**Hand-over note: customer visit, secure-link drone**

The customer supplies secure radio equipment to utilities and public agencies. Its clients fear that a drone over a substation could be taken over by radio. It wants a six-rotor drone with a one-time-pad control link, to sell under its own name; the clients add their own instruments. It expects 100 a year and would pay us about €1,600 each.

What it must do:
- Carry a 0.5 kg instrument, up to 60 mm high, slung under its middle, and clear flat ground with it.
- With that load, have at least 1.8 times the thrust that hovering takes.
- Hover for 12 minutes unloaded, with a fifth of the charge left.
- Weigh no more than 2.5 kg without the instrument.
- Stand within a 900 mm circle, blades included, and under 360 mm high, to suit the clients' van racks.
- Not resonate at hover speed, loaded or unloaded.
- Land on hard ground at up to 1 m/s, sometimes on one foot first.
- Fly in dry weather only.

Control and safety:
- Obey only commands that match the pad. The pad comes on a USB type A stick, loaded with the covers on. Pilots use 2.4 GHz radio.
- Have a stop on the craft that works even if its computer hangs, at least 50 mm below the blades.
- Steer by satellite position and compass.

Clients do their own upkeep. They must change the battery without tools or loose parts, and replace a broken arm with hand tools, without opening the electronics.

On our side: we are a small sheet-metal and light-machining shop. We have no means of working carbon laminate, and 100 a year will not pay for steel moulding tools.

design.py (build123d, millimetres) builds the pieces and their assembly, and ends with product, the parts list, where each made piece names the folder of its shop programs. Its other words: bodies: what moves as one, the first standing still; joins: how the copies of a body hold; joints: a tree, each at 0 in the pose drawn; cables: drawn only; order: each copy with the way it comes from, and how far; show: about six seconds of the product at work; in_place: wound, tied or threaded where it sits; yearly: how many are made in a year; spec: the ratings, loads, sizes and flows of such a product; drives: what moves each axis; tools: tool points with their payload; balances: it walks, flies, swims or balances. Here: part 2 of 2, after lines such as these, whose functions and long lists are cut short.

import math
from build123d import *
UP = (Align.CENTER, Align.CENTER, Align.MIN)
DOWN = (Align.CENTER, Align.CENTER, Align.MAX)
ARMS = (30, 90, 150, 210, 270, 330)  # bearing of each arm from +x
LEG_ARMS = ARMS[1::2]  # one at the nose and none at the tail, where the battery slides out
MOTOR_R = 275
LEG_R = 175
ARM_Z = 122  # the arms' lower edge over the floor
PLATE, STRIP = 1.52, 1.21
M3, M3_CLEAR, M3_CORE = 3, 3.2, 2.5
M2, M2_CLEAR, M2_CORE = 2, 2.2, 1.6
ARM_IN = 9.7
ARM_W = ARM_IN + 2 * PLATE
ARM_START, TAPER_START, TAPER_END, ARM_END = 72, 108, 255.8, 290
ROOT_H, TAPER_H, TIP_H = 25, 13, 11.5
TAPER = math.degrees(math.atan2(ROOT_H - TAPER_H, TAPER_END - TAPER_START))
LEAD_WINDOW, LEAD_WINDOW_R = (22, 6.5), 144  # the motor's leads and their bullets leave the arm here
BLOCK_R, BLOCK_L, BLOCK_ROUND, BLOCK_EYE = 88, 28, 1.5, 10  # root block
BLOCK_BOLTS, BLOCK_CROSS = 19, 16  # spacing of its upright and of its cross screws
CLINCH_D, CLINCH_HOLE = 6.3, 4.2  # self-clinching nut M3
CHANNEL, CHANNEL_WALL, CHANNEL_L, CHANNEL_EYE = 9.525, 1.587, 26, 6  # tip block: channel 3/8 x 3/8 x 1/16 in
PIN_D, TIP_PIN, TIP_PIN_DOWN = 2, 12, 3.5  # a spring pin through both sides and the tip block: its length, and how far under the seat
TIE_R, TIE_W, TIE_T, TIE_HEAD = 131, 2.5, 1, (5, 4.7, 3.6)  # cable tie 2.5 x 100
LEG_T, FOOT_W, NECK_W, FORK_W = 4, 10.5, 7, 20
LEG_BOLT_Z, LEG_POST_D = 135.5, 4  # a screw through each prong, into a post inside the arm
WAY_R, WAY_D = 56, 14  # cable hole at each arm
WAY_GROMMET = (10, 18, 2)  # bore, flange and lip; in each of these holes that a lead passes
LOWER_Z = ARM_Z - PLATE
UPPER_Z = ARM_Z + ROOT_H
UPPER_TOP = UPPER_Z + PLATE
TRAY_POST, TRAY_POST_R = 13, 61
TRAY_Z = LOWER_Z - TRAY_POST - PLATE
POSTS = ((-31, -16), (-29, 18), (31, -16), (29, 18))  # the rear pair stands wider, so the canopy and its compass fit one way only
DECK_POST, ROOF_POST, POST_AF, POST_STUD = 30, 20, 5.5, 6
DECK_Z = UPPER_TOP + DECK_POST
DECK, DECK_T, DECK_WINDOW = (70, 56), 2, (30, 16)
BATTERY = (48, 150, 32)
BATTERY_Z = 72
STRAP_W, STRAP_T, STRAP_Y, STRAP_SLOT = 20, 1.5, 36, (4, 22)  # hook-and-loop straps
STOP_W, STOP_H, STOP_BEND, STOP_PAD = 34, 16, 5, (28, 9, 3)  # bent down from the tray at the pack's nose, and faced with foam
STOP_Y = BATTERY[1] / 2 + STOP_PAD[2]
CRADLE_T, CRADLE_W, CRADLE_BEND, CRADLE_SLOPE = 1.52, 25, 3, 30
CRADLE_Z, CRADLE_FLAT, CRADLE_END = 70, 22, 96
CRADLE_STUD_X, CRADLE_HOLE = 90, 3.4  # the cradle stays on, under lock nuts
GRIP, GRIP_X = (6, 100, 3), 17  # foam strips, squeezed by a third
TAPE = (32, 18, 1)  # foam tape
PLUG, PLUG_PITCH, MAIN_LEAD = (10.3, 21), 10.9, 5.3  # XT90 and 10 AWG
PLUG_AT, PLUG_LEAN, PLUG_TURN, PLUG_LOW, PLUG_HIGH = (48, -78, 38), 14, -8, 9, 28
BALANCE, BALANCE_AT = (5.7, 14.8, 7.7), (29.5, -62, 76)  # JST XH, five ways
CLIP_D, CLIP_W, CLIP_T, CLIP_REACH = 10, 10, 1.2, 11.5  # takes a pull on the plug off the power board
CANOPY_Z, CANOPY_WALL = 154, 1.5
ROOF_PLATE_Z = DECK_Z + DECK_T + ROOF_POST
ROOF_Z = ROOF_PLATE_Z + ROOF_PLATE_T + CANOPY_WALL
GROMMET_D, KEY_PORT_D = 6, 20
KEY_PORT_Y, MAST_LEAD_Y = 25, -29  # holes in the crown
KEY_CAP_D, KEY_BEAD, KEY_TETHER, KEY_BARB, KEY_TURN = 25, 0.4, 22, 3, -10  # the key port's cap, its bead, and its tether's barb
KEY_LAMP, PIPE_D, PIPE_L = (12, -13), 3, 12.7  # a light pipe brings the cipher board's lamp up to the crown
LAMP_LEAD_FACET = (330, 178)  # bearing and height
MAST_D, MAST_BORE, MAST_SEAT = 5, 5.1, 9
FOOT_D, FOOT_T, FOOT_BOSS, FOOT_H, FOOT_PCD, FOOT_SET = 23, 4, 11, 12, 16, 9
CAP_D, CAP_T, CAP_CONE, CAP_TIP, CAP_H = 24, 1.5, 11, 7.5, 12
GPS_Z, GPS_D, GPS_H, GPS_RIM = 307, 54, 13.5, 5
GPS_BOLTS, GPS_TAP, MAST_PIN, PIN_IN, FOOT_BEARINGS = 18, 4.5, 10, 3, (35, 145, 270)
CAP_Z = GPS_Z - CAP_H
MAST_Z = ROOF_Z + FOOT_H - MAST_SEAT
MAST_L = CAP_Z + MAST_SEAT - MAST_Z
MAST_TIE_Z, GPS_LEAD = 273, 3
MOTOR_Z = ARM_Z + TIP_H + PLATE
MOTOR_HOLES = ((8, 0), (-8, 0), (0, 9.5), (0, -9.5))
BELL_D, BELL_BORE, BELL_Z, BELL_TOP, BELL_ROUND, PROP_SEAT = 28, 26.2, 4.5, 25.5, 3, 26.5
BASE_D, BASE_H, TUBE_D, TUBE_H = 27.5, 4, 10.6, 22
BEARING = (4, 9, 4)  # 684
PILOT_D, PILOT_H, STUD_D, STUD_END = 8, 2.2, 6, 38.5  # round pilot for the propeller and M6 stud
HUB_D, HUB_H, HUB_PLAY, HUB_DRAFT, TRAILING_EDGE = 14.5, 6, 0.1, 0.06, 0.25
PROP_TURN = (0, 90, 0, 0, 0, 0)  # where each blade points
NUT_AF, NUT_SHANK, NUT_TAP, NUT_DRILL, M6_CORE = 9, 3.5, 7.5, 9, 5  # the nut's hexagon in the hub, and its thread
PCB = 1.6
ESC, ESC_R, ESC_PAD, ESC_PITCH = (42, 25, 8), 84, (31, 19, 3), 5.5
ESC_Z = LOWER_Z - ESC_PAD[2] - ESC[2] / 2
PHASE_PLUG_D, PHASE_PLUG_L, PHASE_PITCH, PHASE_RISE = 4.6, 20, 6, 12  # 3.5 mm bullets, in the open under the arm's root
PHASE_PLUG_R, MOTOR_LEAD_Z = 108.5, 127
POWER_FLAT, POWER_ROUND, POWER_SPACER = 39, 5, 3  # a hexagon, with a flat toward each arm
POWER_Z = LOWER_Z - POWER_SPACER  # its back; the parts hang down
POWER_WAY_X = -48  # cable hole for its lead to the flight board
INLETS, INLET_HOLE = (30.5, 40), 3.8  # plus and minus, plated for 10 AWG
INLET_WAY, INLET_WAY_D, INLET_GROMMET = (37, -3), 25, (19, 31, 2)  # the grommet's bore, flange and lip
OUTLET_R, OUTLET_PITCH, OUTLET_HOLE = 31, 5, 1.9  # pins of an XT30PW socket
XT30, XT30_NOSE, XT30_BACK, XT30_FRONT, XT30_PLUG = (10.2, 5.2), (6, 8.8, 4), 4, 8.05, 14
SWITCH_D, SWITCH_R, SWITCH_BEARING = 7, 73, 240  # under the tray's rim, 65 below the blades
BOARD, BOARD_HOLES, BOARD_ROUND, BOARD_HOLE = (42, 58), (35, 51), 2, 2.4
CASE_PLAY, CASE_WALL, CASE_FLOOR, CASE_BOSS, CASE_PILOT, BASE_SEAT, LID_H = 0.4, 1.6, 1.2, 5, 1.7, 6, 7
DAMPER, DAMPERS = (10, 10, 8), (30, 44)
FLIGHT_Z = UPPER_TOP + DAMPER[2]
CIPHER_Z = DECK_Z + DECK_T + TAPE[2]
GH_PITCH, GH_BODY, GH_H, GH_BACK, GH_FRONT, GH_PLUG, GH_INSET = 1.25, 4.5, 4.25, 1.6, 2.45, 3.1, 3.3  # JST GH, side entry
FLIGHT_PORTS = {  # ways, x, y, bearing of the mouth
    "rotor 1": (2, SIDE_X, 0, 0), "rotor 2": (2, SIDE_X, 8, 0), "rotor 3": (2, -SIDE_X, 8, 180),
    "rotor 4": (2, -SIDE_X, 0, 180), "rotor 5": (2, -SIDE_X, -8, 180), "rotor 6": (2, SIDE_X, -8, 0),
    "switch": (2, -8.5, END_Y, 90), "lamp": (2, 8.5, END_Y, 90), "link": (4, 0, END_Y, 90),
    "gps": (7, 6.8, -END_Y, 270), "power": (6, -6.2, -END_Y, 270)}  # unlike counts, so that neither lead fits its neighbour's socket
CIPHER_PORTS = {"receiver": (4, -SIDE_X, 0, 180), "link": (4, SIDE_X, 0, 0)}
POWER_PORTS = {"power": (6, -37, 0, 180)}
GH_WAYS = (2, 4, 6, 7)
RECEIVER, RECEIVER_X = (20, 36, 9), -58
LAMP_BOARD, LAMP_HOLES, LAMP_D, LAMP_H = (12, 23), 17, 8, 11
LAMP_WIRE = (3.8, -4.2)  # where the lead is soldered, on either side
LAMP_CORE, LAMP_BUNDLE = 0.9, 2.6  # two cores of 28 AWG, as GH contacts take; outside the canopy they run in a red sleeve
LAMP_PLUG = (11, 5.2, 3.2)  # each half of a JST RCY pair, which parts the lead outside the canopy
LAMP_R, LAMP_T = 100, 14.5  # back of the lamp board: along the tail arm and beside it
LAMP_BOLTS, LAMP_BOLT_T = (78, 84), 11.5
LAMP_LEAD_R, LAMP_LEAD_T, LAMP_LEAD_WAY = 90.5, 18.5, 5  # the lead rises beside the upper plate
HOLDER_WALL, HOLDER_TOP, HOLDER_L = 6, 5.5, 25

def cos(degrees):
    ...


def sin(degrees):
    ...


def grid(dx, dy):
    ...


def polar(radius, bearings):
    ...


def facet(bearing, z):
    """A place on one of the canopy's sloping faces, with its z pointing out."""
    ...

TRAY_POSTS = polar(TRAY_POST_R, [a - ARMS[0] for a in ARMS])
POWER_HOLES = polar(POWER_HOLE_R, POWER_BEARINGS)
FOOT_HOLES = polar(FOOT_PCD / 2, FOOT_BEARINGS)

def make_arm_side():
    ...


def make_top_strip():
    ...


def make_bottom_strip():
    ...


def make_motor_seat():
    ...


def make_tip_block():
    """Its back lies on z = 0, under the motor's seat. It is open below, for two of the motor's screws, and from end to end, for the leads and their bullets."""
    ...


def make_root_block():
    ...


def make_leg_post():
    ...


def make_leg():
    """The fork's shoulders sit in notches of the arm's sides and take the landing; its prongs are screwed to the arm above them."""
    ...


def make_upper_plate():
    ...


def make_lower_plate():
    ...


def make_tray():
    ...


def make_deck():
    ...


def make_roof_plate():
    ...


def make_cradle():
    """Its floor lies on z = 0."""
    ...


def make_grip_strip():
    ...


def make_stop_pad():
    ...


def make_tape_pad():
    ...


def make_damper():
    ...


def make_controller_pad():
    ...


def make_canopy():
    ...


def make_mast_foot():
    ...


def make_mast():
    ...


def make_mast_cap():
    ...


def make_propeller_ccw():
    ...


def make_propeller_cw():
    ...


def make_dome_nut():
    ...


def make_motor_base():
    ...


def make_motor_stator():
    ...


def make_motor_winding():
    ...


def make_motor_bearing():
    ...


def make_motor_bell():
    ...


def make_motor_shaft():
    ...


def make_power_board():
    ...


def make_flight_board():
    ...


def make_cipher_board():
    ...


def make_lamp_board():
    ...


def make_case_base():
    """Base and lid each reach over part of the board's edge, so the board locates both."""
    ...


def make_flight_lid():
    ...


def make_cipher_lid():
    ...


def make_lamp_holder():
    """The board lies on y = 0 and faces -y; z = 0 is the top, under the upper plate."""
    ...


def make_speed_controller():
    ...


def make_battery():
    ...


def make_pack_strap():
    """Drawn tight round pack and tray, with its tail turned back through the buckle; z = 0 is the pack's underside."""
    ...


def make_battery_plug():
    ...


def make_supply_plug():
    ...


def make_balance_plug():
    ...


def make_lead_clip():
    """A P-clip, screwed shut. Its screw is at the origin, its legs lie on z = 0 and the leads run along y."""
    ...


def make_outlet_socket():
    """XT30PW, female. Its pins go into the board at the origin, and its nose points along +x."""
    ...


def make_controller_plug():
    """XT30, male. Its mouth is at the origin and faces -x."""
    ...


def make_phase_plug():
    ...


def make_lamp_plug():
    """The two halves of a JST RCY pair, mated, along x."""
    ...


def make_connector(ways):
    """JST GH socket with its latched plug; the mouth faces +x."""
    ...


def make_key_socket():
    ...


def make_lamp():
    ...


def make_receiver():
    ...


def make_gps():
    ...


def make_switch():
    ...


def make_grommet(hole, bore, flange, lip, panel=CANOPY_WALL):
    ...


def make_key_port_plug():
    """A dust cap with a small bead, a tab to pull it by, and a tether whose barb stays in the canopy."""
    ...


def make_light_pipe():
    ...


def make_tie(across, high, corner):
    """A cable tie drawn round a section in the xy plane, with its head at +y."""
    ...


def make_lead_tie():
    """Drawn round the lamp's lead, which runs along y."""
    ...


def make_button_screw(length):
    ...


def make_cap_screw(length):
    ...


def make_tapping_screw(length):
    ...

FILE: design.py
def make_set_screw():
    with BuildPart() as screw:
        Cylinder(M3 / 2, 3, align=DOWN)
        chamfer(screw.edges().sort_by(Axis.Z)[0], 0.35)
        with BuildSketch():
            RegularPolygon(0.75, 6, major_radius=False)
        extrude(amount=-1.2, mode=Mode.SUBTRACT)
    return screw.part


def hexagon(af, height, bore):
    with BuildPart() as piece:
        with BuildSketch():
            RegularPolygon(af / 2, 6, major_radius=False)
            Circle(bore / 2, mode=Mode.SUBTRACT)
        extrude(amount=height)
    return piece.part


def make_lock_nut():
    with BuildPart() as nut:
        add(hexagon(5.5, 2.4, M3))
        Cylinder(2.6, 4, align=UP)
        chamfer(nut.edges().group_by(Axis.Z)[-1], 0.4)
        Hole(M3 / 2)
    return nut.part


def make_stud():
    with BuildPart() as stud:
        Cylinder(M3 / 2, 10, align=UP)
        chamfer(stud.edges().sort_by(Axis.Z)[-1], 0.35)
    return stud.part


def make_clinch_nut():
    with BuildPart() as nut:
        Cylinder(CLINCH_D / 2, 1.5, align=UP)
        Cylinder(CLINCH_HOLE / 2, 0.9, align=DOWN)
        Hole(M3 / 2)
    return nut.part


def make_spring_pin(length):
    with BuildPart() as pin:
        Cylinder(PIN_D / 2, length)
        chamfer(pin.edges().filter_by(GeomType.CIRCLE), 0.2)
        Hole(PIN_D / 2 - 0.4)
        with Locations((0, -PIN_D / 2)):
            Box(0.24, PIN_D, length, mode=Mode.SUBTRACT)
    return pin.part


def make_roof_post():
    with BuildPart() as post:
        add(hexagon(POST_AF, ROOF_POST, M3))
        Cylinder(M3 / 2, ROOF_POST - POST_STUD, align=UP)
        Cylinder(M3 / 2, POST_STUD, align=DOWN)
    return post.part


def make_board_spacer():
    with BuildPart() as spacer:
        Cylinder(3, POWER_SPACER, align=UP)
        Hole(M3_CLEAR / 2)
    return spacer.part


# ---------------------------------------------------------------- places

FLIP = Rot(180, 0, 0)
ON_EDGE = Rot(90, 0, 0)  # stands a flat piece up along its arm, its thickness toward -y
ARM_AT = [Rot(0, 0, a) * Pos(0, 0, ARM_Z) for a in ARMS]
LEG_BOLT_AT = [Rot(0, 0, a) * Pos(LEG_R, 0, LEG_BOLT_Z) for a in LEG_ARMS]
MOTOR_AT = [Rot(0, 0, a) * Pos(MOTOR_R, 0, MOTOR_Z) for a in ARMS]
ROTOR_AT = [motor * Rot(0, 0, turn - a) for motor, a, turn in zip(MOTOR_AT, ARMS, PROP_TURN)]
PHASE_AT = [[Rot(0, 0, a) * Pos(PHASE_PLUG_R, PHASE_PITCH * n, ESC_Z) * Rot(0, -PHASE_RISE, 0) for n in (-1, 0, 1)] for a in ARMS]
POWER_AT = Pos(0, 0, POWER_Z) * FLIP
OUTLET_AT = [Rot(0, 0, a) * Pos(OUTLET_R, 0, POWER_Z - PCB) * FLIP for a in ARMS]
ESC_PLUG_AT = [outlet * Pos(XT30_FRONT, 0, XT30[1] / 2) for outlet in OUTLET_AT]
SWITCH_AT = Rot(0, 0, SWITCH_BEARING) * Pos(SWITCH_R, 0, TRAY_Z) * FLIP
WAYS = [*[(x, y, z) for z in (UPPER_TOP, ARM_Z) for x, y in polar(WAY_R, ARMS)], (POWER_WAY_X, 0, ARM_Z), *[(x, y, TRAY_Z + PLATE) for x, y in polar(WAY_R, ARMS[::3])]]
CLIP_AT = Pos(*TRAY_POSTS[-1], TRAY_Z) * FLIP
FLIGHT_AT, CIPHER_AT = Pos(0, 0, FLIGHT_Z + BASE_SEAT), Pos(0, 0, CIPHER_Z + BASE_SEAT)
LAMP_AT = Pos(LAMP_T, -LAMP_R, UPPER_Z - LAMP_BOARD[1] / 2) * ON_EDGE
LEAD_OUT = facet(*LAMP_LEAD_FACET)
LAMP_PLUG_AT = Pos(23, -78, 167) * Rot(0, 0, 18) * Rot(0, -22, 0)
PLUG_PLACE = Pos(*PLUG_AT) * Rot(0, 0, PLUG_TURN) * Rot(0, -PLUG_LEAN, 0)
PORTS = {(owner, name): (ways, board * Pos(x, y, PCB) * Rot(0, 0, bearing))
         for owner, board, ports in (("Power", POWER_AT, POWER_PORTS), ("Flight", FLIGHT_AT, FLIGHT_PORTS), ("Cipher", CIPHER_AT, CIPHER_PORTS))
         for name, (ways, x, y, bearing) in ports.items()}

if __name__ == "__main__":
    screw = {length: make_button_screw(length) for length in (5, 6, 8, 12, 30)}
    cap_screw = {length: make_cap_screw(length) for length in (5, 8)}
    spring_pin = {length: make_spring_pin(length) for length in (MAST_PIN, TIP_PIN)}
    connector = {ways: make_connector(ways) for ways in GH_WAYS}
    arm_side, top_strip, bottom_strip, motor_seat, root_block, leg = make_arm_side(), make_top_strip(), make_bottom_strip(), make_motor_seat(), make_root_block(), make_leg()
    base, stator, winding, bearing, bell, shaft = make_motor_base(), make_motor_stator(), make_motor_winding(), make_motor_bearing(), make_motor_bell(), make_motor_shaft()
    propeller_cw, propeller_ccw, dome_nut = make_propeller_cw(), make_propeller_ccw(), make_dome_nut()
    controller, controller_pad, phase_plug, case_base = make_speed_controller(), make_controller_pad(), make_phase_plug(), make_case_base()
    tape_pad, damper, grip_strip, grommet = make_tape_pad(), make_damper(), make_grip_strip(), make_grommet(GROMMET_D, 4, 9, 1.5)
    tray_post, deck_post, roof_post, spacer = hexagon(POST_AF, TRAY_POST, M3), hexagon(POST_AF, DECK_POST, M3), make_roof_post(), make_board_spacer()
    tip_block, leg_post, clinch_nut, stud, way_grommet = make_tip_block(), make_leg_post(), make_clinch_nut(), make_stud(), make_grommet(WAY_D, *WAY_GROMMET, PLATE)
    outlet_socket, controller_plug, pack_strap = make_outlet_socket(), make_controller_plug(), make_pack_strap()
    lock_nut, case_screw, lamp_screw = make_lock_nut(), make_tapping_screw(13), make_tapping_screw(6.5)
    tie_h = ROOT_H - (TIE_R - TIE_W / 2 - TAPER_START) * math.tan(math.radians(TAPER))
    assembly = Compound(children=[
        Pos(0, 0, LOWER_Z) * make_lower_plate(),  # Lower plate-1
        Pos(0, 0, UPPER_Z) * make_upper_plate(),  # Upper plate-1
        Pos(0, 0, TRAY_Z) * make_tray(),  # Tray-1
        Pos(0, 0, DECK_Z) * make_deck(),  # Deck-1
        *[arm * Pos(0, t, 0) * ON_EDGE * arm_side for arm in ARM_AT for t in (-ARM_IN / 2, ARM_W / 2)],  # Arm side
        *[arm * Pos(TAPER_START, 0, ROOT_H) * Rot(0, TAPER, 0) * Pos(0, 0, -STRIP) * top_strip for arm in ARM_AT],  # Top strip
        *[arm * bottom_strip for arm in ARM_AT],  # Bottom strip
        *[arm * Pos(MOTOR_R, 0, TIP_H) * motor_seat for arm in ARM_AT],  # Motor seat
        *[arm * Pos(BLOCK_R, ARM_IN / 2, ROOT_H / 2) * ON_EDGE * root_block for arm in ARM_AT],  # Root block
        *[Rot(0, 0, a + 90) * Pos(0, LEG_T / 2 - LEG_R, 0) * ON_EDGE * leg for a in LEG_ARMS],  # Leg
        *[bolt * Pos(0, ARM_IN / 2, 0) * ON_EDGE * leg_post for bolt in LEG_BOLT_AT],  # Leg post
        *[bolt * Pos(0, way * FORK_W / 2, 0) * Rot(-way * 90, 0, 0) * cap_screw[8] for bolt in LEG_BOLT_AT for way in (-1, 1)],  # Leg screw
        *[arm * Pos(BLOCK_R, way * ARM_W / 2, (ROOT_H + z) / 2) * Rot(-way * 90, 0, 0) * screw[6] for arm in ARM_AT for way in (-1, 1) for z in (-BLOCK_CROSS, BLOCK_CROSS)],  # Side screw
        *[arm * Pos(BLOCK_R + x / 2, 0, -PLATE) * FLIP * clinch_nut for arm in ARM_AT for x in (-BLOCK_BOLTS, BLOCK_BOLTS)],  # Clinch nut
        *[arm * Pos(BLOCK_R + x / 2, 0, ROOT_H + PLATE) * screw[30] for arm in ARM_AT for x in (-BLOCK_BOLTS, BLOCK_BOLTS)],  # Upper screw
        *[arm * Pos(MOTOR_R, 0, TIP_H) * tip_block for arm in ARM_AT],  # Tip block
        *[arm * Pos(MOTOR_R, 0, TIP_H - TIP_PIN_DOWN) * ON_EDGE * spring_pin[TIP_PIN] for arm in ARM_AT],  # Tip pin
        *[motor * Pos(x, y, -PLATE - CHANNEL_WALL) * FLIP * screw[6] for motor in MOTOR_AT for x, y in MOTOR_HOLES[:2]],  # Tip screw
        *[motor * Pos(x, y, -PLATE) * FLIP * screw[5] for motor in MOTOR_AT for x, y in MOTOR_HOLES[2:]],  # Seat screw
        *[motor * base for motor in MOTOR_AT],  # Motor base
        *[motor * stator for motor in MOTOR_AT],  # Motor stator
        *[motor * winding for motor in MOTOR_AT],  # Motor winding
        *[motor * Pos(0, 0, z) * bearing for motor in MOTOR_AT for z in (0, TUBE_H - BEARING[2])],  # Motor bearing
        *[rotor * bell for rotor in ROTOR_AT],  # Motor bell
        *[rotor * shaft for rotor in ROTOR_AT[1::2]],  # Motor shaft CW
        *[rotor * shaft for rotor in ROTOR_AT[::2]],  # Motor shaft CCW
        *[rotor * Pos(0, 0, PROP_SEAT) * propeller_cw for rotor in ROTOR_AT[1::2]],  # Propeller CW
        *[rotor * Pos(0, 0, PROP_SEAT) * propeller_ccw for rotor in ROTOR_AT[::2]],  # Propeller CCW
        *[rotor * Pos(0, 0, PROP_SEAT + HUB_H) * dome_nut for rotor in ROTOR_AT[1::2]],  # Dome nut CW
        *[rotor * Pos(0, 0, PROP_SEAT + HUB_H) * dome_nut for rotor in ROTOR_AT[::2]],  # Dome nut CCW
        *[place * phase_plug for three in PHASE_AT for place in three],  # Phase plug
        ARM_AT[5] * Pos(TIE_R, 0, tie_h / 2) * Rot(0, 90, 0) * make_tie(tie_h, ARM_W, 0.05),  # Arm tie-1
        *[arm * Pos(BLOCK_R, 0, -PLATE - ESC_PAD[2]) * controller_pad for arm in ARM_AT],  # Controller pad
        *[arm * Pos(ESC_R, 0, ESC_Z - ARM_Z) * controller for arm in ARM_AT],  # Speed controller
        POWER_AT * make_power_board(),  # Power board-1
        *[place * outlet_socket for place in OUTLET_AT],  # Outlet socket
        *[place * controller_plug for place in ESC_PLUG_AT],  # Controller plug
        *[Pos(x, y, POWER_Z) * spacer for x, y in POWER_HOLES],  # Board spacer
        *[Pos(x, y, POWER_Z - PCB) * FLIP * screw[12] for x, y in POWER_HOLES],  # Board screw
        *[Pos(x, y, ARM_Z) * lock_nut for x, y in POWER_HOLES],  # Board nut
        *[Pos(x, y, TRAY_Z + PLATE) * tray_post for x, y in TRAY_POSTS],  # Tray post
        *[Pos(x, y, ARM_Z) * screw[6] for x, y in TRAY_POSTS],  # Post screw
        *[Pos(x, y, TRAY_Z) * FLIP * screw[6] for x, y in TRAY_POSTS[:-1]],  # Tray screw
        CLIP_AT * make_lead_clip(),  # Lead clip-1
        CLIP_AT * Pos(0, 0, 2 * CLIP_T) * screw[8],  # Clip screw-1
        Pos(*INLET_WAY, TRAY_Z + PLATE) * make_grommet(INLET_WAY_D, *INLET_GROMMET, PLATE),  # Tray grommet-1
        *[Pos(*way) * way_grommet for way in WAYS],  # Way grommet
        SWITCH_AT * make_switch(),  # Safety switch-1
        SWITCH_AT * hexagon(10, 1.8, SWITCH_D),  # Switch nut-1
        Pos(0, 0, CRADLE_Z) * make_cradle(),  # Cradle-1
        *[Pos(x, 0, TRAY_Z - CRADLE_T) * stud for x in (-CRADLE_STUD_X, CRADLE_STUD_X)],  # Cradle stud
        *[Pos(x, 0, TRAY_Z + PLATE) * lock_nut for x in (-CRADLE_STUD_X, CRADLE_STUD_X)],  # Cradle nut
        *[Pos(x, 0, TRAY_Z - GRIP[2]) * grip_strip for x in (-GRIP_X, GRIP_X)],  # Grip strip
        Pos(0, STOP_Y, TRAY_Z - (STOP_BEND + STOP_H) / 2) * ON_EDGE * make_stop_pad(),  # Stop pad-1
        *[Pos(0, y, BATTERY_Z) * pack_strap for y in (-STRAP_Y, STRAP_Y)],  # Pack strap
        Pos(0, 0, BATTERY_Z) * make_battery(),  # Battery-1
        PLUG_PLACE * make_battery_plug(),  # Battery plug-1
        PLUG_PLACE * make_supply_plug(),  # Supply plug-1
        Pos(*BALANCE_AT) * make_balance_plug(),  # Balance plug-1
        *[Pos(x, y, UPPER_TOP) * deck_post for x, y in POSTS],  # Deck post
        *[Pos(x, y, UPPER_Z) * FLIP * screw[6] for x, y in POSTS],  # Deck screw
        *[Pos(x, y, DECK_Z + DECK_T) * roof_post for x, y in POSTS],  # Roof post
        *[Pos(x, y, UPPER_TOP) * damper for x, y in grid(*DAMPERS)],  # Damper
        *[Pos(0, 0, z) * case_base for z in (FLIGHT_Z, CIPHER_Z)],  # Case base
        FLIGHT_AT * make_flight_board(),  # Flight board-1
        FLIGHT_AT * Pos(0, 0, PCB) * make_flight_lid(),  # Flight lid-1
        CIPHER_AT * make_cipher_board(),  # Cipher board-1
        CIPHER_AT * Pos(0, 0, PCB) * make_cipher_lid(),  # Cipher lid-1
        CIPHER_AT * Pos(0, KEY_PORT_Y, PCB) * make_key_socket(),  # Key socket-1
        *[board * Pos(x, y, PCB + LID_H) * case_screw for board in (FLIGHT_AT, CIPHER_AT) for x, y in grid(*BOARD_HOLES)],  # Case screw
        *[place * connector[2] for ways, place in PORTS.values() if ways == 2],  # Connector 2 way
        *[place * connector[4] for ways, place in PORTS.values() if ways == 4],  # Connector 4 way
        *[place * connector[6] for ways, place in PORTS.values() if ways == 6],  # Connector 6 way
        *[place * connector[7] for ways, place in PORTS.values() if ways == 7],  # Connector 7 way
        *[Pos(0, y, DECK_Z + DECK_T) * tape_pad for y in (-19, 19)],  # Tape pad
        Pos(RECEIVER_X, 0, UPPER_TOP) * Rot(0, 0, 90) * tape_pad,  # Tape pad-3
        Pos(RECEIVER_X, 0, UPPER_TOP + TAPE[2]) * make_receiver(),  # Receiver-1
        Pos(LAMP_T, -LAMP_R, UPPER_Z) * make_lamp_holder(),  # Lamp holder-1
        LAMP_AT * make_lamp_board(),  # Lamp board-1
        LAMP_AT * Pos(0, 0, PCB) * make_lamp(),  # Lamp-1
        *[LAMP_AT * Pos(0, y / 2, PCB) * lamp_screw for y in (-LAMP_HOLES, LAMP_HOLES)],  # Lamp screw
        *[Pos(LAMP_BOLT_T, -r, UPPER_TOP) * lamp_screw for r in LAMP_BOLTS],  # Holder screw
        LAMP_PLUG_AT * make_lamp_plug(),  # Lamp plug-1
        Pos(0, 0, 0) * make_canopy(),  # Canopy-1
        Pos(0, 0, ROOF_PLATE_Z) * make_roof_plate(),  # Roof plate-1
        *[Pos(x, y, ROOF_Z) * screw[8] for x, y in POSTS],  # Canopy screw
        *[place * grommet for place in (Pos(0, MAST_LEAD_Y, ROOF_Z), facet(*LAMP_LEAD_FACET))],  # Grommet
        Pos(0, KEY_PORT_Y, ROOF_Z) * Rot(0, 0, KEY_TURN) * make_key_port_plug(),  # Key port plug-1
        Pos(*KEY_LAMP, ROOF_Z) * make_light_pipe(),  # Light pipe-1
        LEAD_OUT * Pos(0, 0, -5.4) * ON_EDGE * make_lead_tie(),  # Lead tie-1
        Pos(0, 0, ROOF_Z) * make_mast_foot(),  # Mast foot-1
        *[Pos(x, y, ROOF_PLATE_Z) * FLIP * screw[8] for x, y in FOOT_HOLES],  # Foot screw
        Pos(0, MAST_D / 2 + 3, ROOF_Z + FOOT_SET) * Rot(-90, 0, 0) * make_set_screw(),  # Set screw-1
        Pos(0, 0, MAST_Z) * make_mast(),  # Mast-1
        Pos(0, -GPS_LEAD / 2, MAST_TIE_Z) * make_tie(MAST_D, MAST_D + GPS_LEAD, MAST_D / 2 - 0.01),  # Mast tie-1
        Pos(0, 0, CAP_Z) * make_mast_cap(),  # Mast cap-1
        *[Pos(0, 0, MAST_Z + z) * Rot(0, 90, 0) * spring_pin[MAST_PIN] for z in (PIN_IN, MAST_L - PIN_IN)],  # Mast pin
        Pos(0, 0, GPS_Z) * make_gps(),  # GPS unit-1
        *[Pos(0, y / 2, GPS_Z - CAP_T) * FLIP * cap_screw[5] for y in (-GPS_BOLTS, GPS_BOLTS)],  # GPS screw
    ])

# ---------------------------------------------------------------- wiring


def at(place, point, way):
    """A point of a cable and its direction there, given in a piece's own coordinates."""
    start, ahead = (place * Pos(*point)).position, (place * Pos(*(Vector(point) + Vector(way).normalized()))).position
    return ["frame", [round(v, 2) for v in start], [round(v, 3) for v in ahead - start]]


def via(point, way):
    return at(Pos(), point, way)


def plug_end(owner, port, way):
    """Where a lead leaves (way 1) or enters (way -1) a latched plug."""
    return at(PORTS[owner, port][1], (GH_FRONT + GH_PLUG, 0, 2), (way, 0, 0))


def cable(d, colour, *points):
    return {"d": d, "finish": colour + " plastic", "through": list(points)}


def arm_cables(k):
    arm, motor, z = Rot(0, 0, ARMS[k]), MOTOR_AT[k], MOTOR_LEAD_Z - MOTOR_Z
    inner, outer = ESC_R - ESC[0] / 2, ESC_R + ESC[0] / 2
    leads = [cable(2.6, colour, at(ESC_PLUG_AT[k], (XT30_PLUG, -side * OUTLET_PITCH / 2, 0), (1, -0.2 * side, 0)), at(arm, (inner, side * ESC_PITCH, ESC_Z), (1, 0.2 * side, 0)))
             for colour, side in (("red", 1), ("black", -1))]
    for n, plug in zip((-1, 0, 1), PHASE_AT[k]):
        t, leave = 2 * n, -62 - 9 * n
        leads.append(cable(2.8, "red", at(arm, (outer, PHASE_PITCH * n, ESC_Z), (1, 0, 0)), at(plug, (0, 0, 0), (1, 0, 0))))
        leads.append(cable(1.8, "black", at(plug, (PHASE_PLUG_L, 0, 0), (1, -0.2 * n, 0)), at(arm, (LEAD_WINDOW_R - 2, t, ARM_Z - 0.5), (1, 0, 0.45)),
                           at(arm, (LEG_R - 12, t, MOTOR_LEAD_Z), (1, 0, 0)), at(motor, (-CHANNEL_L, t, z), (1, 0, 0)), at(motor, (15, t, z), (1, 0, 0)),
                           at(motor, (23 + t, -9, z + 3), (0, -1, 0.6)), at(motor, (15, -18 - t, 0.8), (-1, 0, 0.35)),
                           at(motor, (BASE_D / 2 * cos(leave), BASE_D / 2 * sin(leave), BASE_H / 2), (-cos(leave), -sin(leave), 0))))
    return leads


def throttle_lead(k, colour, *between, slack=()):
    arm = Rot(0, 0, ARMS[k])
    return cable(1.6, colour, at(arm, (ESC_R - ESC[0] / 2, 0, ESC_Z), (-1, 0, 0)), at(arm, (WAY_R + 1, 0, LOWER_Z), (0, 0, 1)), *slack,
                 at(arm, (WAY_R + 1, 0, UPPER_TOP), (0, 0, 1)), *between, plug_end("Flight", f"rotor {k + 1}", -1))


def supply_lead(colour, side, pad):
    """From the plug up to the clip, forward under the tray, and through the grommet to the power board."""
    return cable(MAIN_LEAD, colour, at(PLUG_PLACE, (0, side * PLUG_PITCH / 2, PLUG_HIGH), (0, 0, 1)), via((41 + 3.5 * side, -76 + 3 * side, 85 - side), (0, 0.25, 1)),
                 *[at(CLIP_AT, (CLIP_REACH + side * CLIP_D / 4, y, CLIP_D / 2 + CLIP_T), (0, -1, 0)) for y in (CLIP_W / 2, -CLIP_W / 2)],
                 via((pad + 4, -20, 93), (-0.15, 1, 0)), via((pad + 1, INLET_WAY[1] + 1, TRAY_Z), (-0.15, 0.4, 1)), via((pad, 0, POWER_Z - PCB), (0, 0, 1)))


def lamp_pigtail(colour, side):
    """From the lamp board up beside the tail arm, to the plug."""
    s = 0.6 * side
    return cable(LAMP_CORE, colour, at(LAMP_AT, (side * LAMP_WIRE[0], LAMP_WIRE[1], 0), (-0.2 * side, 0.1, -1)), via((LAMP_LEAD_T + s, -LAMP_LEAD_R, UPPER_Z - HOLDER_TOP), (0, 0, 1)),
                 via((LAMP_LEAD_T + s, -LAMP_LEAD_R, UPPER_TOP), (0, 0, 1)), via((9, -87, 158 + s), (-0.3, 1, 0.6)), at(LAMP_PLUG_AT, (-LAMP_PLUG[0], 0, s), (1, 0, 0)))


def lamp_run(s):
    """From the plug across the canopy's right rear face, and in through a grommet."""
    return (at(LAMP_PLUG_AT, (LAMP_PLUG[0], 0, s), (1, 0, 0)), via((48, -63, 175.5 + s), (1, 1.1, 0.25)), via((62, -43, 180 + s), (0.25, 1, 0.1)),
            at(LEAD_OUT, (-s, 0, 0), (0, 0, -1)), at(LEAD_OUT, (-s, 0, -6.7), (0, 0, -1)))


def lamp_lead(colour, side):
    s = side * LAMP_CORE / 2
    return cable(LAMP_CORE, colour, *lamp_run(s), via((48, -17, 171 + s), (0.5, 1, -0.2)), via((63, 6, 164 + s), (0, 1, 0)), via((48, 31, 170 + s), (-0.8, 1, 0.1)),
                 via((21, 46, PORT_Z + 1 + s), (-1, 0, 0)), plug_end("Flight", "lamp", -1))


def aerial(*points):
    return cable(1.2, "light grey", *points)


PORT_Z = FLIGHT_Z + BASE_SEAT + PCB + 2
RECEIVER_Z = UPPER_TOP + TAPE[2] + RECEIVER[2] / 2

# Rails
#   14.8 V: battery, 125 A at 25C -> XT90 plug, 90 A (the hard disconnect) -> 10 AWG -> shunts on the power board -> six branches
#   At full throttle a rotor takes 11.2 A on 14.8 V and, uncapped, 13.9 A on a full pack's 16.8 V: 83 A in all at most, and 17 A in hover
#   Each branch: 20 A fuse -> XT30 plug -> 16 AWG -> speed controller. No fuse is common to them, so a fault costs one rotor
#   The pack has no low-voltage cut-out, which would drop the drone: the flight board watches its volts, sounds a warning and lands
#   5 V: 2 A fuse -> step-down converter on the power board -> six-core lead, 2 A -> flight board -> cipher board, receiver, sounder
#   5 V that leaves the canopy is limited at its source: lamp 100 ohm, GPS unit 4.7 ohm and a 150 mA resettable fuse, key stick a 500 mA one
#   3.3 V: one regulator each on the flight board and the cipher board, 0.6 A
# Drivers and inputs
#   rotor 1 to 6: a 30 A speed controller each; three phases through bullet plugs under the arm, any two of which set its direction; throttle from the flight board's port of that name
#   The controllers let a rotor run down freely: braking would unwind its propeller
#   The flight board caps the throttle at 14.8 V over the pack's volts, 88% on a full pack, to keep the rotors near 8600 rpm and below the arms' sideways mode
#   rotor position: read from the idle phase by the controller; there are no encoders, brakes or fans
#   commands: two aerials -> receiver -> cipher board -> link lead -> flight board
#   GPS and compass: mast lead, six cores and a screen on a 7-way plug -> flight board; battery volts and amperes: power lead, on a 6-way plug -> flight board
#   safety switch: latched shut, it enables the flight board's throttle buffer; open or unplugged, no pulse reaches any controller, whatever the processor does
#   lamp: flight board's transistor -> lamp lead -> plug outside the canopy -> lamp board
cables = [
    *[lead for k in range(len(ARMS)) for lead in arm_cables(k)],
    cable(MAIN_LEAD, "red", via((-17, -BATTERY[1] / 2, 87), (1, -0.7, -0.2)), via((20, -85, 82), (1, -0.2, -0.2)), via((43, -91, 67), (0.65, 0, -0.75)), via((58, -87, 42), (0.1, 0.15, -1)),
          at(PLUG_PLACE, (PLUG[0] / 2, -PLUG_PITCH / 2, 3 - PLUG_LOW), (-1, 0.2, -0.2))),
    cable(MAIN_LEAD, "black", via((12, -BATTERY[1] / 2, 95), (0.8, -1, 0)), via((31, -88, 86), (1, -0.3, -0.8)), via((50, -87, 68), (0.65, 0.3, -0.8)), via((61, -77, 42), (0, 0.25, -1)),
          at(PLUG_PLACE, (PLUG[0] / 2, PLUG_PITCH / 2, 3 - PLUG_LOW), (-1, 0.2, -0.2))),
    cable(2.5, "black", via((19, -BATTERY[1] / 2, 100.5), (1, -0.7, 0)), via((29, -74, 99), (0.6, 0.8, -0.3)), via(Vector(BALANCE_AT) + (0, 0, BALANCE[2]), (0, 0, -1))),
    # The supply leads are soldered on the bench, to the preheated board
    supply_lead("red", -1, INLETS[0]), supply_lead("black", 1, INLETS[1]),
    cable(2.2, "black", plug_end("Power", "power", 1), via((POWER_WAY_X - 2, 0, ARM_Z - 1), (0, 0, 1)), via((-42, 0, 128.5), (1, 0, 0)), via((-16, -8, 127), (1, -0.8, 0)), via((-4, -42, 132), (0.1, -1, 0.4)),
          via((-2, -54, UPPER_TOP), (0, 0, 1)), plug_end("Flight", "power", -1)),
    # What the throttle leads have to spare lies in loops between the plates
    throttle_lead(0, "black", via((45, 10, PORT_Z - 1), (-0.4, -1, 0.1)),
                  slack=(via((47, 26, 134), (-0.5, -0.2, 1)), via((38, 24, 140), (-1, -0.2, 0)), via((29, 22, 134), (0, -0.2, -1)), via((39, 19, 128), (1, 0, 0.1)))),
    throttle_lead(1, "black", via((18, 50, PORT_Z - 4), (1, -0.5, 0.2)), via((39, 20, PORT_Z), (0, -1, 0))),
    throttle_lead(2, "white", via((-42, 15, PORT_Z - 1), (0.6, -1, 0.2))),
    throttle_lead(3, "white", via((-45, -10, PORT_Z - 1), (0.4, 1, 0.1))),
    throttle_lead(4, "brown", via((-18, -50, PORT_Z - 8), (-1, 0.5, 0.2)), via((-39, -20, PORT_Z), (0, 1, 0)),
                  slack=(via((12, -54, 127), (1, 0.3, 0)), via((30, -43, 130), (0, 1, 0.2)), via((19, -39, 137), (-1, -0.6, 0.4)))),
    throttle_lead(5, "black", via((42, -15, PORT_Z - 1), (-0.6, 1, 0.2)),
                  slack=(via((51, -24, 131), (0.3, 0.4, 1)), via((57.5, -21, 137), (1, 0.3, 0)), via((63, -18, 130.5), (0, 0.3, -1)), via((56.5, -15, 124.5), (-1, 0.2, 0)), via((49.5, -16, 132), (-0.1, -0.5, 1)))),
    cable(2, "black", via((RECEIVER_X - 3, 0, RECEIVER_Z + RECEIVER[2] / 2), (0, 0, 1)), plug_end("Cipher", "receiver", -1)),
    cable(2, "black", plug_end("Cipher", "link", 1), via((42, 16, 186), (0, 1, -0.2)), via((22, 44, 175), (-1, 0.3, -0.3)), via((8, 45, 170), (-1, -0.3, -0.3)), plug_end("Flight", "link", -1)),
    cable(1.4, "black", at(SWITCH_AT, (0, 0, -PLATE - 13), (0, 0, -1)), via((-29, -59.5, 125.5), (1, 0.7, 0)), via((-8, -32, 123.5), (0.5, 1, 0)), via((3, 10, 125), (0, 1, 0.1)),
          via((0, 43, 134), (-0.2, 1, 0.6)), via((-2.5, 54.5, UPPER_TOP), (0, 0, 1)), plug_end("Flight", "switch", -1)),
    # With the lamp's plug parted, the loops of the mast and lamp leads let the canopy rise 60 to unplug them; they go through their grommets before their plugs are fitted
    cable(GPS_LEAD, "black", via((0, -GPS_D / 2 - 2, GPS_Z + GPS_RIM + 0.5), (0, -1, 0)), via((0, -39, GPS_Z - 4.5), (0, 0, -1)), via((0, -27, GPS_Z - 14.5), (0, 1, 0)),
          via((0, -(MAST_D + GPS_LEAD) / 2, MAST_TIE_Z + 3), (0, 0, -1)), via((0, -(MAST_D + GPS_LEAD) / 2, 240), (0, 0, -1)), via((0, -17, 221), (0, -1, -0.9)),
          via((0, MAST_LEAD_Y, ROOF_Z - CANOPY_WALL), (0, 0, -1)), via((-11, -39, 193), (-1, -0.3, -0.3)), via((-36, -36, 190), (-1, 0.2, -0.2)), via((-46, -33, 181), (0, 0, -1)),
          via((-35, -42, 173), (1, -0.6, -0.1)), via((-7, -52, 173), (1, 0, -0.1)), plug_end("Flight", "gps", -1)),
    lamp_pigtail("red", 1), lamp_pigtail("black", -1), lamp_lead("red", 1), lamp_lead("black", -1), cable(LAMP_BUNDLE, "red", *lamp_run(0)),

    aerial(via((RECEIVER_X + 4, -RECEIVER[1] / 2, RECEIVER_Z), (0, -1, 0)), via((-48, -25, UPPER_TOP), (0, -0.2, -1)), via((-56, -22, 133), (0, 0, -1)), via((-50, -25, ARM_Z - 1), (0.2, 0, -1)),
           via((-49, -24.5, TRAY_Z + 1), (0, 0, -1)), via((-49, -22, 92), (0.4, 0, -1)), via((-39, -20, 78), (0.7, 0, -1))),
    aerial(via((RECEIVER_X + 4, RECEIVER[1] / 2, RECEIVER_Z), (0, 1, 0)), via((-32, 38, 153), (1, 0.3, 0)), via((32, 38, 155), (1, -0.2, 0)), via((46.5, 30.5, UPPER_TOP), (0.2, 0, -1)),
           via((47, 31.5, ARM_Z), (0, 0, -1)), via((47, 31, TRAY_Z + 1), (0.3, 0, -1)), via((73, 28, 99), (1, 0, -0.3)), via((92, 26, 77), (0.3, 0, -1))),
]

# ---------------------------------------------------------------- product


def names(piece, count, first=1):
    return [f"{piece}-{n}" for n in range(first, first + count)]


def share(piece, each, k):
    """The copies that belong to arm k, where every arm has so many."""
    return names(piece, each, each * k + 1)


def put(copies, way, travel):
    return {"put": [copies] if isinstance(copies, str) else copies, "from": [round(v, 4) for v in way], "travel": travel}


def made(piece, material, finish, **more):
    return {piece: {"folder": piece.lower().replace(" ", "_"), "material": material, "finish": finish, **more}}


def bought(name, material, finish, grams, **more):
    return {"bought": name, "material": material, "finish": finish, "grams": grams, **more}


def thread(male, d, start, end, pitch=0.5):
    return {"male": male, "d": d, "pitch": pitch, "from": list(start), "to": list(end)}


def handed(piece, k):
    """Rotor k's copy of a piece that comes in two hands."""
    return f"{piece} {'CW' if k % 2 else 'CCW'}-{k // 2 + 1}"


def connectors(owner):
    counts, mine = {}, []
    for (board, _), (ways, _) in PORTS.items():
        counts[ways] = counts.get(ways, 0) + 1
        if board == owner:
            mine.append(f"Connector {ways} way-{counts[ways]}")
    return mine


ABOVE, BELOW, BEHIND = (0, 0, 1), (0, 0, -1), (0, -1, 0)


def outward(k):
    return cos(ARMS[k]), sin(ARMS[k]), 0


def arm_steps(k):
    n, out = k + 1, outward(k)
    left, right = (-out[1], out[0], 0), (out[1], -out[0], 0)
    sides, side_screws = share("Arm side", 2, k), share("Side screw", 4, k)
    motor = [f"Motor {part}-{n}" for part in ("base", "stator", "winding", "bell")] + share("Motor bearing", 2, k) + [handed("Motor shaft", k)]
    legged, m = ARMS[k] in LEG_ARMS, k // 2
    inside = [f"{piece}-{n}" for piece in ("Root block", "Top strip", "Bottom strip", "Tip block")] + [f"Leg post-{m + 1}"] * legged
    steps = [{"put": sides[:1]}, put(inside, left, 20), put(sides[1], left, 20),
             put(side_screws[:2], right, 12), put([*side_screws[2:], f"Tip pin-{n}"], left, 15), put(f"Motor seat-{n}", ABOVE, 10), put(motor, ABOVE, 15),
             put(share("Tip screw", 2, k) + share("Seat screw", 2, k), BELOW, 20)]
    return steps + [put(f"Leg-{m + 1}", BELOW, 25), *[put(screw, way, 12) for screw, way in zip(share("Leg screw", 2, m), (right, left))]] * legged


def case_steps(owner, n):
    parts = connectors(owner) + ["Key socket-1"] * (owner == "Cipher")
    return [{"put": [f"{owner} board-1"]}, put(parts, ABOVE, 10), put(f"Case base-{n}", BELOW, 10), put(f"{owner} lid-1", ABOVE, 20), put(share("Case screw", 4, n - 1), ABOVE, 20)]


def arm_joins(k):
    n, sides = k + 1, share("Arm side", 2, k)
    joins = [[f"{piece}-{n}", side, "glue"] for piece in ("Top strip", "Bottom strip", "Tip block", "Motor seat") for side in sides]
    joins += [[f"Controller pad-{n}", other, "glue"] for other in ("Lower plate-1", f"Speed controller-{n}")]
    joins += [[nut, "Lower plate-1", "press"] for nut in share("Clinch nut", 2, k)] + [[f"Tip pin-{n}", f"Tip block-{n}", "press"], [f"Outlet socket-{n}", "Power board-1", "solder"]]
    return joins + [[f"{piece}-{k // 2 + 1}", side, "glue"] for piece in ("Leg post", "Leg") for side in sides if ARMS[k] in LEG_ARMS]


LAMINATE, ALLOY, HARD_ALLOY, BLACK = "phenolic laminate", "aluminium 6061-T6", "aluminium 7075-T6", "black anodised"
CARBON = "#2e3033 plastic"
MOTOR = "brushless outrunner motor 2216, 700 KV, 0.2 ohm, 14.5 A, shaft 6"
HANDS = {"CW": "left-hand", "CCW": "right-hand"}  # of the thread, so that each propeller's drag tightens it, and none fits the wrong motor
PROPELLER = {hand: f"propeller 10 x 4.5 in {hand}, balanced, self-tightening, with its M6 {screw} dome nut moulded in" for hand, screw in HANDS.items()}
XT90 = "XT90 battery connector pair, 90 A"
SWITCH = "panel push switch 7 mm with nut, latching, 1 A"
SCREWS = {"Side": 6, "Upper": 30, "Tip": 6, "Seat": 5, "Board": 12, "Post": 6, "Tray": 6, "Clip": 8, "Deck": 6, "Canopy": 8, "Foot": 8}
WAY_GROMMETS = names("Way grommet", len(WAYS))  # upper plate, lower plate, tray
ROTORS = [f"rotor {k + 1}" for k in range(len(ARMS))]
SPIN = [-1 if k % 2 else 1 for k in range(len(ARMS))]


def normal(place, way=1):
    return tuple((place * Pos(0, 0, way)).position - place.position)


product = {
    "name": "Six-rotor drone with a one-time-pad control link",
    "yearly": 100,
    "pieces": {
        **{name: entry for piece in ("Lower plate", "Upper plate", "Tray", "Arm side", "Top strip", "Bottom strip", "Motor seat", "Root block")
           for name, entry in made(piece, ALLOY, BLACK).items()},
        **{name: entry for piece in ("Deck", "Roof plate") for name, entry in made(piece, LAMINATE, CARBON).items()},
        **made("Tip block", "aluminium 6063-T6", BLACK),
        **made("Leg", HARD_ALLOY, BLACK),
        **made("Leg post", ALLOY, "aluminium", threads=[thread(False, M2, (0, 0, 0), (0, 0, ARM_IN), 0.4)]),
        **made("Cradle", "aluminium 5052-H32", BLACK),
        **made("Canopy", "PC", "#15161a plastic"),
        **made("Mast foot", ALLOY, BLACK),
        **made("Mast", HARD_ALLOY, BLACK),
        **made("Mast cap", ALLOY, BLACK),
        **{name: entry for piece in ("Controller pad", "Grip strip", "Stop pad", "Tape pad", "Damper") for name, entry in made(piece, "foam", "dark grey foam").items()},
        **{name: entry for piece in ("Case base", "Flight lid", "Cipher lid", "Lamp holder") for name, entry in made(piece, "PA12", "dark grey plastic").items()},
        **{name: entry for piece in ("Power board", "Flight board", "Cipher board") for name, entry in made(piece, "FR4", "green plastic").items()},
        **made("Lamp board", "FR4", "black plastic"),
        "Motor base": bought(MOTOR, "aluminium 7075", BLACK, 7, threads=[thread(False, M3, (x, y, 0), (x, y, BASE_H)) for x, y in MOTOR_HOLES]),
        "Motor stator": bought(MOTOR, "silicon steel", "steel", 18),
        "Motor winding": bought(MOTOR, "copper", "copper", 9),
        "Motor bearing": bought(MOTOR, "bearing steel", "steel", 1),
        "Motor bell": bought(MOTOR, "aluminium, steel and magnets", BLACK, 22),
        **{f"Motor shaft {hand}": bought(MOTOR, "stainless steel", "steel", 4, threads=[{**thread(True, STUD_D, (0, 0, PROP_SEAT + PILOT_H), (0, 0, STUD_END), 1), "left": hand == "CW"}])
           for hand in HANDS},
        **{f"Propeller {hand}": bought(PROPELLER[hand], "PA6-GF30", "#77797c plastic", 11) for hand in HANDS},
        **{f"Dome nut {hand}": bought(PROPELLER[hand], "aluminium", "aluminium", 3.5, threads=[{**thread(False, STUD_D, (0, 0, -NUT_SHANK), (0, 0, NUT_TAP), 1), "left": hand == "CW"}])
           for hand in HANDS},
        "Speed controller": bought("brushless speed controller 30 A, 2 to 4 cells, opto, sleeved", "FR4 in a sleeve", "#96938e plastic", 24),
        "Phase plug": bought("bullet connector pair 3.5 mm, sleeved, 40 A", "gilt brass in a sleeve", "#b3202a plastic", 1.3),
        "Outlet socket": bought("XT30PW board socket, female, 15 A, 30 A peak", "PA66", "#c9a45c plastic", 1.2),
        "Controller plug": bought("XT30 cable plug, male, 15 A, 30 A peak", "PA66", "#c9a45c plastic", 0.9),
        "Battery": bought("lithium polymer battery pack 4S, 14.8 V, 5000 mAh, 25C, with balance lead", "lithium polymer cells", "#e9e7dc plastic", 500),
        "Battery plug": bought(XT90, "PA66", "#c9a45c plastic", 6),
        "Supply plug": bought(XT90, "PA66", "grey plastic", 9),
        "Balance plug": bought("JST XH 5-way plug of the pack's balance lead", "PA66", "white plastic", 0.5),
        "Pack strap": bought("hook-and-loop strap 20 x 250, with buckle and non-slip face", "nylon webbing", "#dcdacd plastic", 5, flexible=True),
        "Lead clip": bought("nylon P-clip for a 10 mm bundle, 10 wide, M3", "pa66", "black plastic", 0.8, flexible=True),
        "Lamp plug": bought("JST RCY 2-way connector pair, 3 A", "PA66", "#c8203c plastic", 0.5),
        "Light pipe": bought("panel light pipe for a 3 mm hole, 12.7 long", "PC", "clear", 0.1),
        "Receiver": bought("radio-control receiver 2.4 GHz, serial output, 5 V, two aerials", "ABS", "black plastic", 11),
        "GPS unit": bought("GPS receiver with compass, 54 mm, 5 V", "ABS", "black plastic", 30,
                           threads=[thread(False, M2, (0, y / 2, 0), (0, y / 2, GPS_TAP), 0.4) for y in (-GPS_BOLTS, GPS_BOLTS)]),
        "Lamp": bought("LED 8 mm red, 20 mA", "epoxy", "#e0143c plastic", 0.7),
        "Key socket": bought("USB type A socket, upright", "steel", "steel", 2),
        **{f"Connector {ways} way": bought(f"JST GH {ways}-way socket with its plug, 1 A", "PA9T", "white plastic", 0.1 * ways) for ways in GH_WAYS},
        "Safety switch": bought(SWITCH, "brass and nylon", "black plastic", 2.5, threads=[thread(True, SWITCH_D, (0, 0, -PLATE), (0, 0, 3.5), 0.75)]),
        "Switch nut": bought("panel nut M7 x 0.75", "brass", "blackened steel", 0.7, threads=[thread(False, SWITCH_D, (0, 0, 0), (0, 0, 1.8), 0.75)]),
        "Grommet": bought("rubber grommet for a 6 mm hole, 6 x 4, 1.5 mm panel", "rubber", "black rubber", 0.2, flexible=True),
        "Key port plug": bought("rubber dust cap for a 20 mm hole, with pull tab and tether, 1.5 mm panel", "rubber", "black rubber", 2, flexible=True),
        "Way grommet": bought("rubber grommet for a 14 mm hole, 14 x 10, 1.5 mm panel", "rubber", "black rubber", 1.06, flexible=True),
        "Tray grommet": bought("rubber grommet for a 25 mm hole, 25 x 19, 1.5 mm panel", "rubber", "black rubber", 2.6, flexible=True),
        # The lead tie is a stop on the lamp's lead, inside its grommet
        **{f"{use} tie": bought("cable tie 2.5 x 100, nylon, 80 N", "pa66", "black plastic", 0.3, flexible=True) for use in ("Arm", "Mast", "Lead")},
        "Tray post": bought("hexagon standoff M3 x 13, female-female, 5.5 across flats, aluminium", "aluminium", BLACK, 0.7, threads=[thread(False, M3, (0, 0, 0), (0, 0, TRAY_POST))]),
        "Deck post": bought("hexagon standoff M3 x 30, female-female, 5.5 across flats, aluminium", "aluminium", BLACK, 1.7, threads=[thread(False, M3, (0, 0, 0), (0, 0, DECK_POST))]),
        "Roof post": bought("male-female hexagon standoff M3 x 20 + 6, 5.5 across flats, aluminium", "aluminium", BLACK, 1.4,
                            threads=[thread(True, M3, (0, 0, 0), (0, 0, -POST_STUD)), thread(False, M3, (0, 0, ROOF_POST), (0, 0, ROOF_POST - POST_STUD))]),
        "Board spacer": bought("nylon spacer M3 x 3, plain, outside 6", "PA66", "white plastic", 0.1),
        **{f"{use} screw": {"bought": f"ISO7380 M3x{length}", "finish": "blackened steel"} for use, length in SCREWS.items()},
        "Leg screw": {"bought": "ISO4762 M2x8", "finish": "blackened steel"},
        "GPS screw": {"bought": "ISO4762 M2x5", "finish": "stainless steel"},  # not magnetic, as it is next to the compass
        **{f"{use} pin": bought(f"slotted spring pin 2 x {length}, stainless", "stainless steel", "stainless steel", 0.015 * length, flexible=True)
           for use, length in (("Mast", MAST_PIN), ("Tip", TIP_PIN))},
        **{f"{use} nut": {"bought": "ISO10511 M3"} for use in ("Board", "Cradle")},
        "Clinch nut": {"bought": "CLINCH M3"},
        "Cradle stud": {"bought": "STUD M3x10"},
        "Case screw": {"bought": "TAPPING 2.2x13"},
        "Lamp screw": {"bought": "TAPPING 2.2x6.5", "finish": "blackened steel"},
        "Holder screw": {"bought": "TAPPING 2.2x6.5", "finish": "blackened steel"},
        "Set screw": {"bought": "ISO4026 M3x3"},
    },
    "bodies": {"frame": ["Lower plate-1"], **{rotor: [f"Motor bell-{k + 1}", *[handed(piece, k) for piece in ("Motor shaft", "Propeller", "Dome nut")]] for k, rotor in enumerate(ROTORS)}},
    "joints": [{"name": rotor, "type": "hinge", "on": "frame", "moves": rotor, "at": list(place.position), "axis": [0, 0, 1]} for rotor, place in zip(ROTORS, MOTOR_AT)],
    # 700 rpm/V is 0.0136 N m per ampere: 0.11 N m at 8.5 A. Motor, controller and leads have 0.22 ohm, and a propeller takes 0.14 N m at 8400 rpm
    # Full throttle settles at 8600 rpm and 9.5 N of lift on 14.8 V, and uncapped at 9600 rpm and 0.18 N m on 16.8 V; hover takes 5250 rpm
    "drives": [{"joint": rotor, "by": [f"Motor base-{k + 1}", f"Motor bell-{k + 1}"], "rated": 0.11, "peak": 0.18, "speed": 51600, "brake": False} for k, rotor in enumerate(ROTORS)],
    "balances": True,
    "tools": [{"on": "Cradle-1", "at": [0, 0, CRADLE_Z - CRADLE_T], "payload_kg": 0.5}],
    "joins": [
        *[join for k in range(len(ARMS)) for join in arm_joins(k)],
        *[[part, f"{owner} board-1", "solder"] for owner in ("Power", "Flight", "Cipher") for part in connectors(owner)],
        ["Key socket-1", "Cipher board-1", "solder"], ["Lamp-1", "Lamp board-1", "solder"],
        *[[foam, "Tray-1", "glue"] for foam in (*names("Grip strip", 2), "Stop pad-1")], *[[stud, "Cradle-1", "press"] for stud in names("Cradle stud", 2)],
        *[[strap, other, "tie"] for strap in names("Pack strap", 2) for other in ("Tray-1", "Battery-1")],
        *[[cube, other, "glue"] for cube in names("Damper", 4) for other in ("Upper plate-1", "Case base-1")],
        *[[tape, other, "glue"] for tape in names("Tape pad", 2) for other in ("Deck-1", "Case base-2")],
        ["Tape pad-3", "Upper plate-1", "glue"], ["Tape pad-3", "Receiver-1", "glue"],
        ["Mast cap-1", "Mast-1", "glue"], *[[pin, "Mast-1", "press"] for pin in names("Mast pin", 2)], ["Light pipe-1", "Canopy-1", "glue"],
        ["Mast tie-1", "Mast-1", "tie"], ["Arm tie-1", "Arm side-11", "tie"],
    ],
    "cables": cables,
    "order": [
        {"put": ["Lower plate-1"]},
        put(names("Clinch nut", 12) + names("Tray post", 6), BELOW, 15), put(names("Post screw", 6) + WAY_GROMMETS[6:-2], ABOVE, 12),
        {"group": "power board", "steps": [{"put": ["Power board-1"]}, put(connectors("Power") + names("Outlet socket", 6), BELOW, 15)]},
        put(names("Board spacer", 4), BELOW, 15), put("@power board", BELOW, 20),
        put(names("Board screw", 4), BELOW, 20), put(names("Board nut", 4), ABOVE, 12),
        {"group": "lamp", "steps": [{"put": ["Lamp board-1"]}, put("Lamp-1", BEHIND, 10), put("Lamp holder-1", (0, 1, 0), 10), put(names("Lamp screw", 2), BEHIND, 15)]},
        {"group": "top", "steps": [{"put": ["Upper plate-1"]}, put(names("Deck post", 4) + WAY_GROMMETS[:6], ABOVE, 10), put(names("Deck screw", 4), BELOW, 12),
                                   put("@lamp", BELOW, 10), put(names("Holder screw", 2), ABOVE, 12)]},
        *[step for k in range(len(ARMS)) for step in ({"group": f"arm {k + 1}", "steps": arm_steps(k)}, put(f"@arm {k + 1}", outward(k), 45))],
        put("@top", ABOVE, 40), put(names("Upper screw", 12), ABOVE, 35),
        *[put(f"Controller plug-{k + 1}", outward(k), 10) for k in range(len(ARMS))],
        put(names("Controller pad", 6), BELOW, 15), put(names("Speed controller", 6), BELOW, 15), put(names("Phase plug", 18), BELOW, 15),
        {"put": ["Arm tie-1"], "in_place": "tied"},
        {"group": "tray", "steps": [{"put": ["Tray-1"]}, put("Safety switch-1", ABOVE, 15), put(["Switch nut-1", *names("Grip strip", 2)], BELOW, 20),
                                    put("Stop pad-1", BEHIND, 8), put(WAY_GROMMETS[-2:], ABOVE, 10), {"put": names("Pack strap", 2), "in_place": "threaded"}]},
        put("@tray", BELOW, 20), put(["Tray grommet-1", "Lead clip-1"], BELOW, 15), put([*names("Tray screw", 5), "Clip screw-1"], BELOW, 12),
        {"group": "cradle", "steps": [{"put": ["Cradle-1"]}, put(names("Cradle stud", 2), BELOW, 12)]}, put("@cradle", BELOW, 40), put(names("Cradle nut", 2), ABOVE, 12),
        put(names("Damper", 4) + ["Tape pad-3"], ABOVE, 35), put("Receiver-1", ABOVE, 30),
        {"group": "flight controller", "steps": case_steps("Flight", 1)}, put("@flight controller", ABOVE, 35),
        put("Deck-1", ABOVE, 10), put(names("Roof post", 4), ABOVE, 12), put(names("Tape pad", 2), ABOVE, 30),
        {"group": "cipher unit", "steps": case_steps("Cipher", 2)}, put("@cipher unit", ABOVE, 30),
        {"group": "canopy", "steps": [
            {"put": ["Canopy-1"]}, put("Roof plate-1", BELOW, 55), put("Mast foot-1", ABOVE, 10), put(names("Foot screw", 3), BELOW, 55),
            put(["Grommet-1", "Key port plug-1", "Light pipe-1"], ABOVE, 15), put("Grommet-2", normal(LEAD_OUT), 10),
            put("Mast-1", ABOVE, 15), put("Mast cap-1", ABOVE, 15), put(names("Mast pin", 2), (-1, 0, 0), 15), put("Set screw-1", (0, 1, 0), 10),
            put("GPS unit-1", ABOVE, 10), put(names("GPS screw", 2), BELOW, 12),
            {"put": ["Mast tie-1", "Lead tie-1"], "in_place": "tied"}]},
        put("@canopy", ABOVE, 60), put(names("Canopy screw", 4), ABOVE, 12),
        put("Lamp plug-1", BEHIND, 20),
        *[put([handed(piece, k) for piece in ("Propeller", "Dome nut")], ABOVE, 20) for k in range(len(ARMS))],
        put("Battery-1", BEHIND, 160),
        put("Balance plug-1", BEHIND, 30), put(["Supply plug-1", "Battery plug-1"], BELOW, 20),
    ],
    "show": [{"light": True, "seconds": 0.5},
             *[{"move": {rotor: way * turn for rotor, way in zip(ROTORS, SPIN)}, "seconds": seconds, "steady": True} for turn, seconds in ((180, 1.3), (900, 1.3), (3960, 3))]],
    "spec": {"grams": 1900, "volts": 14.8, "size": [None, None, 320]},
}
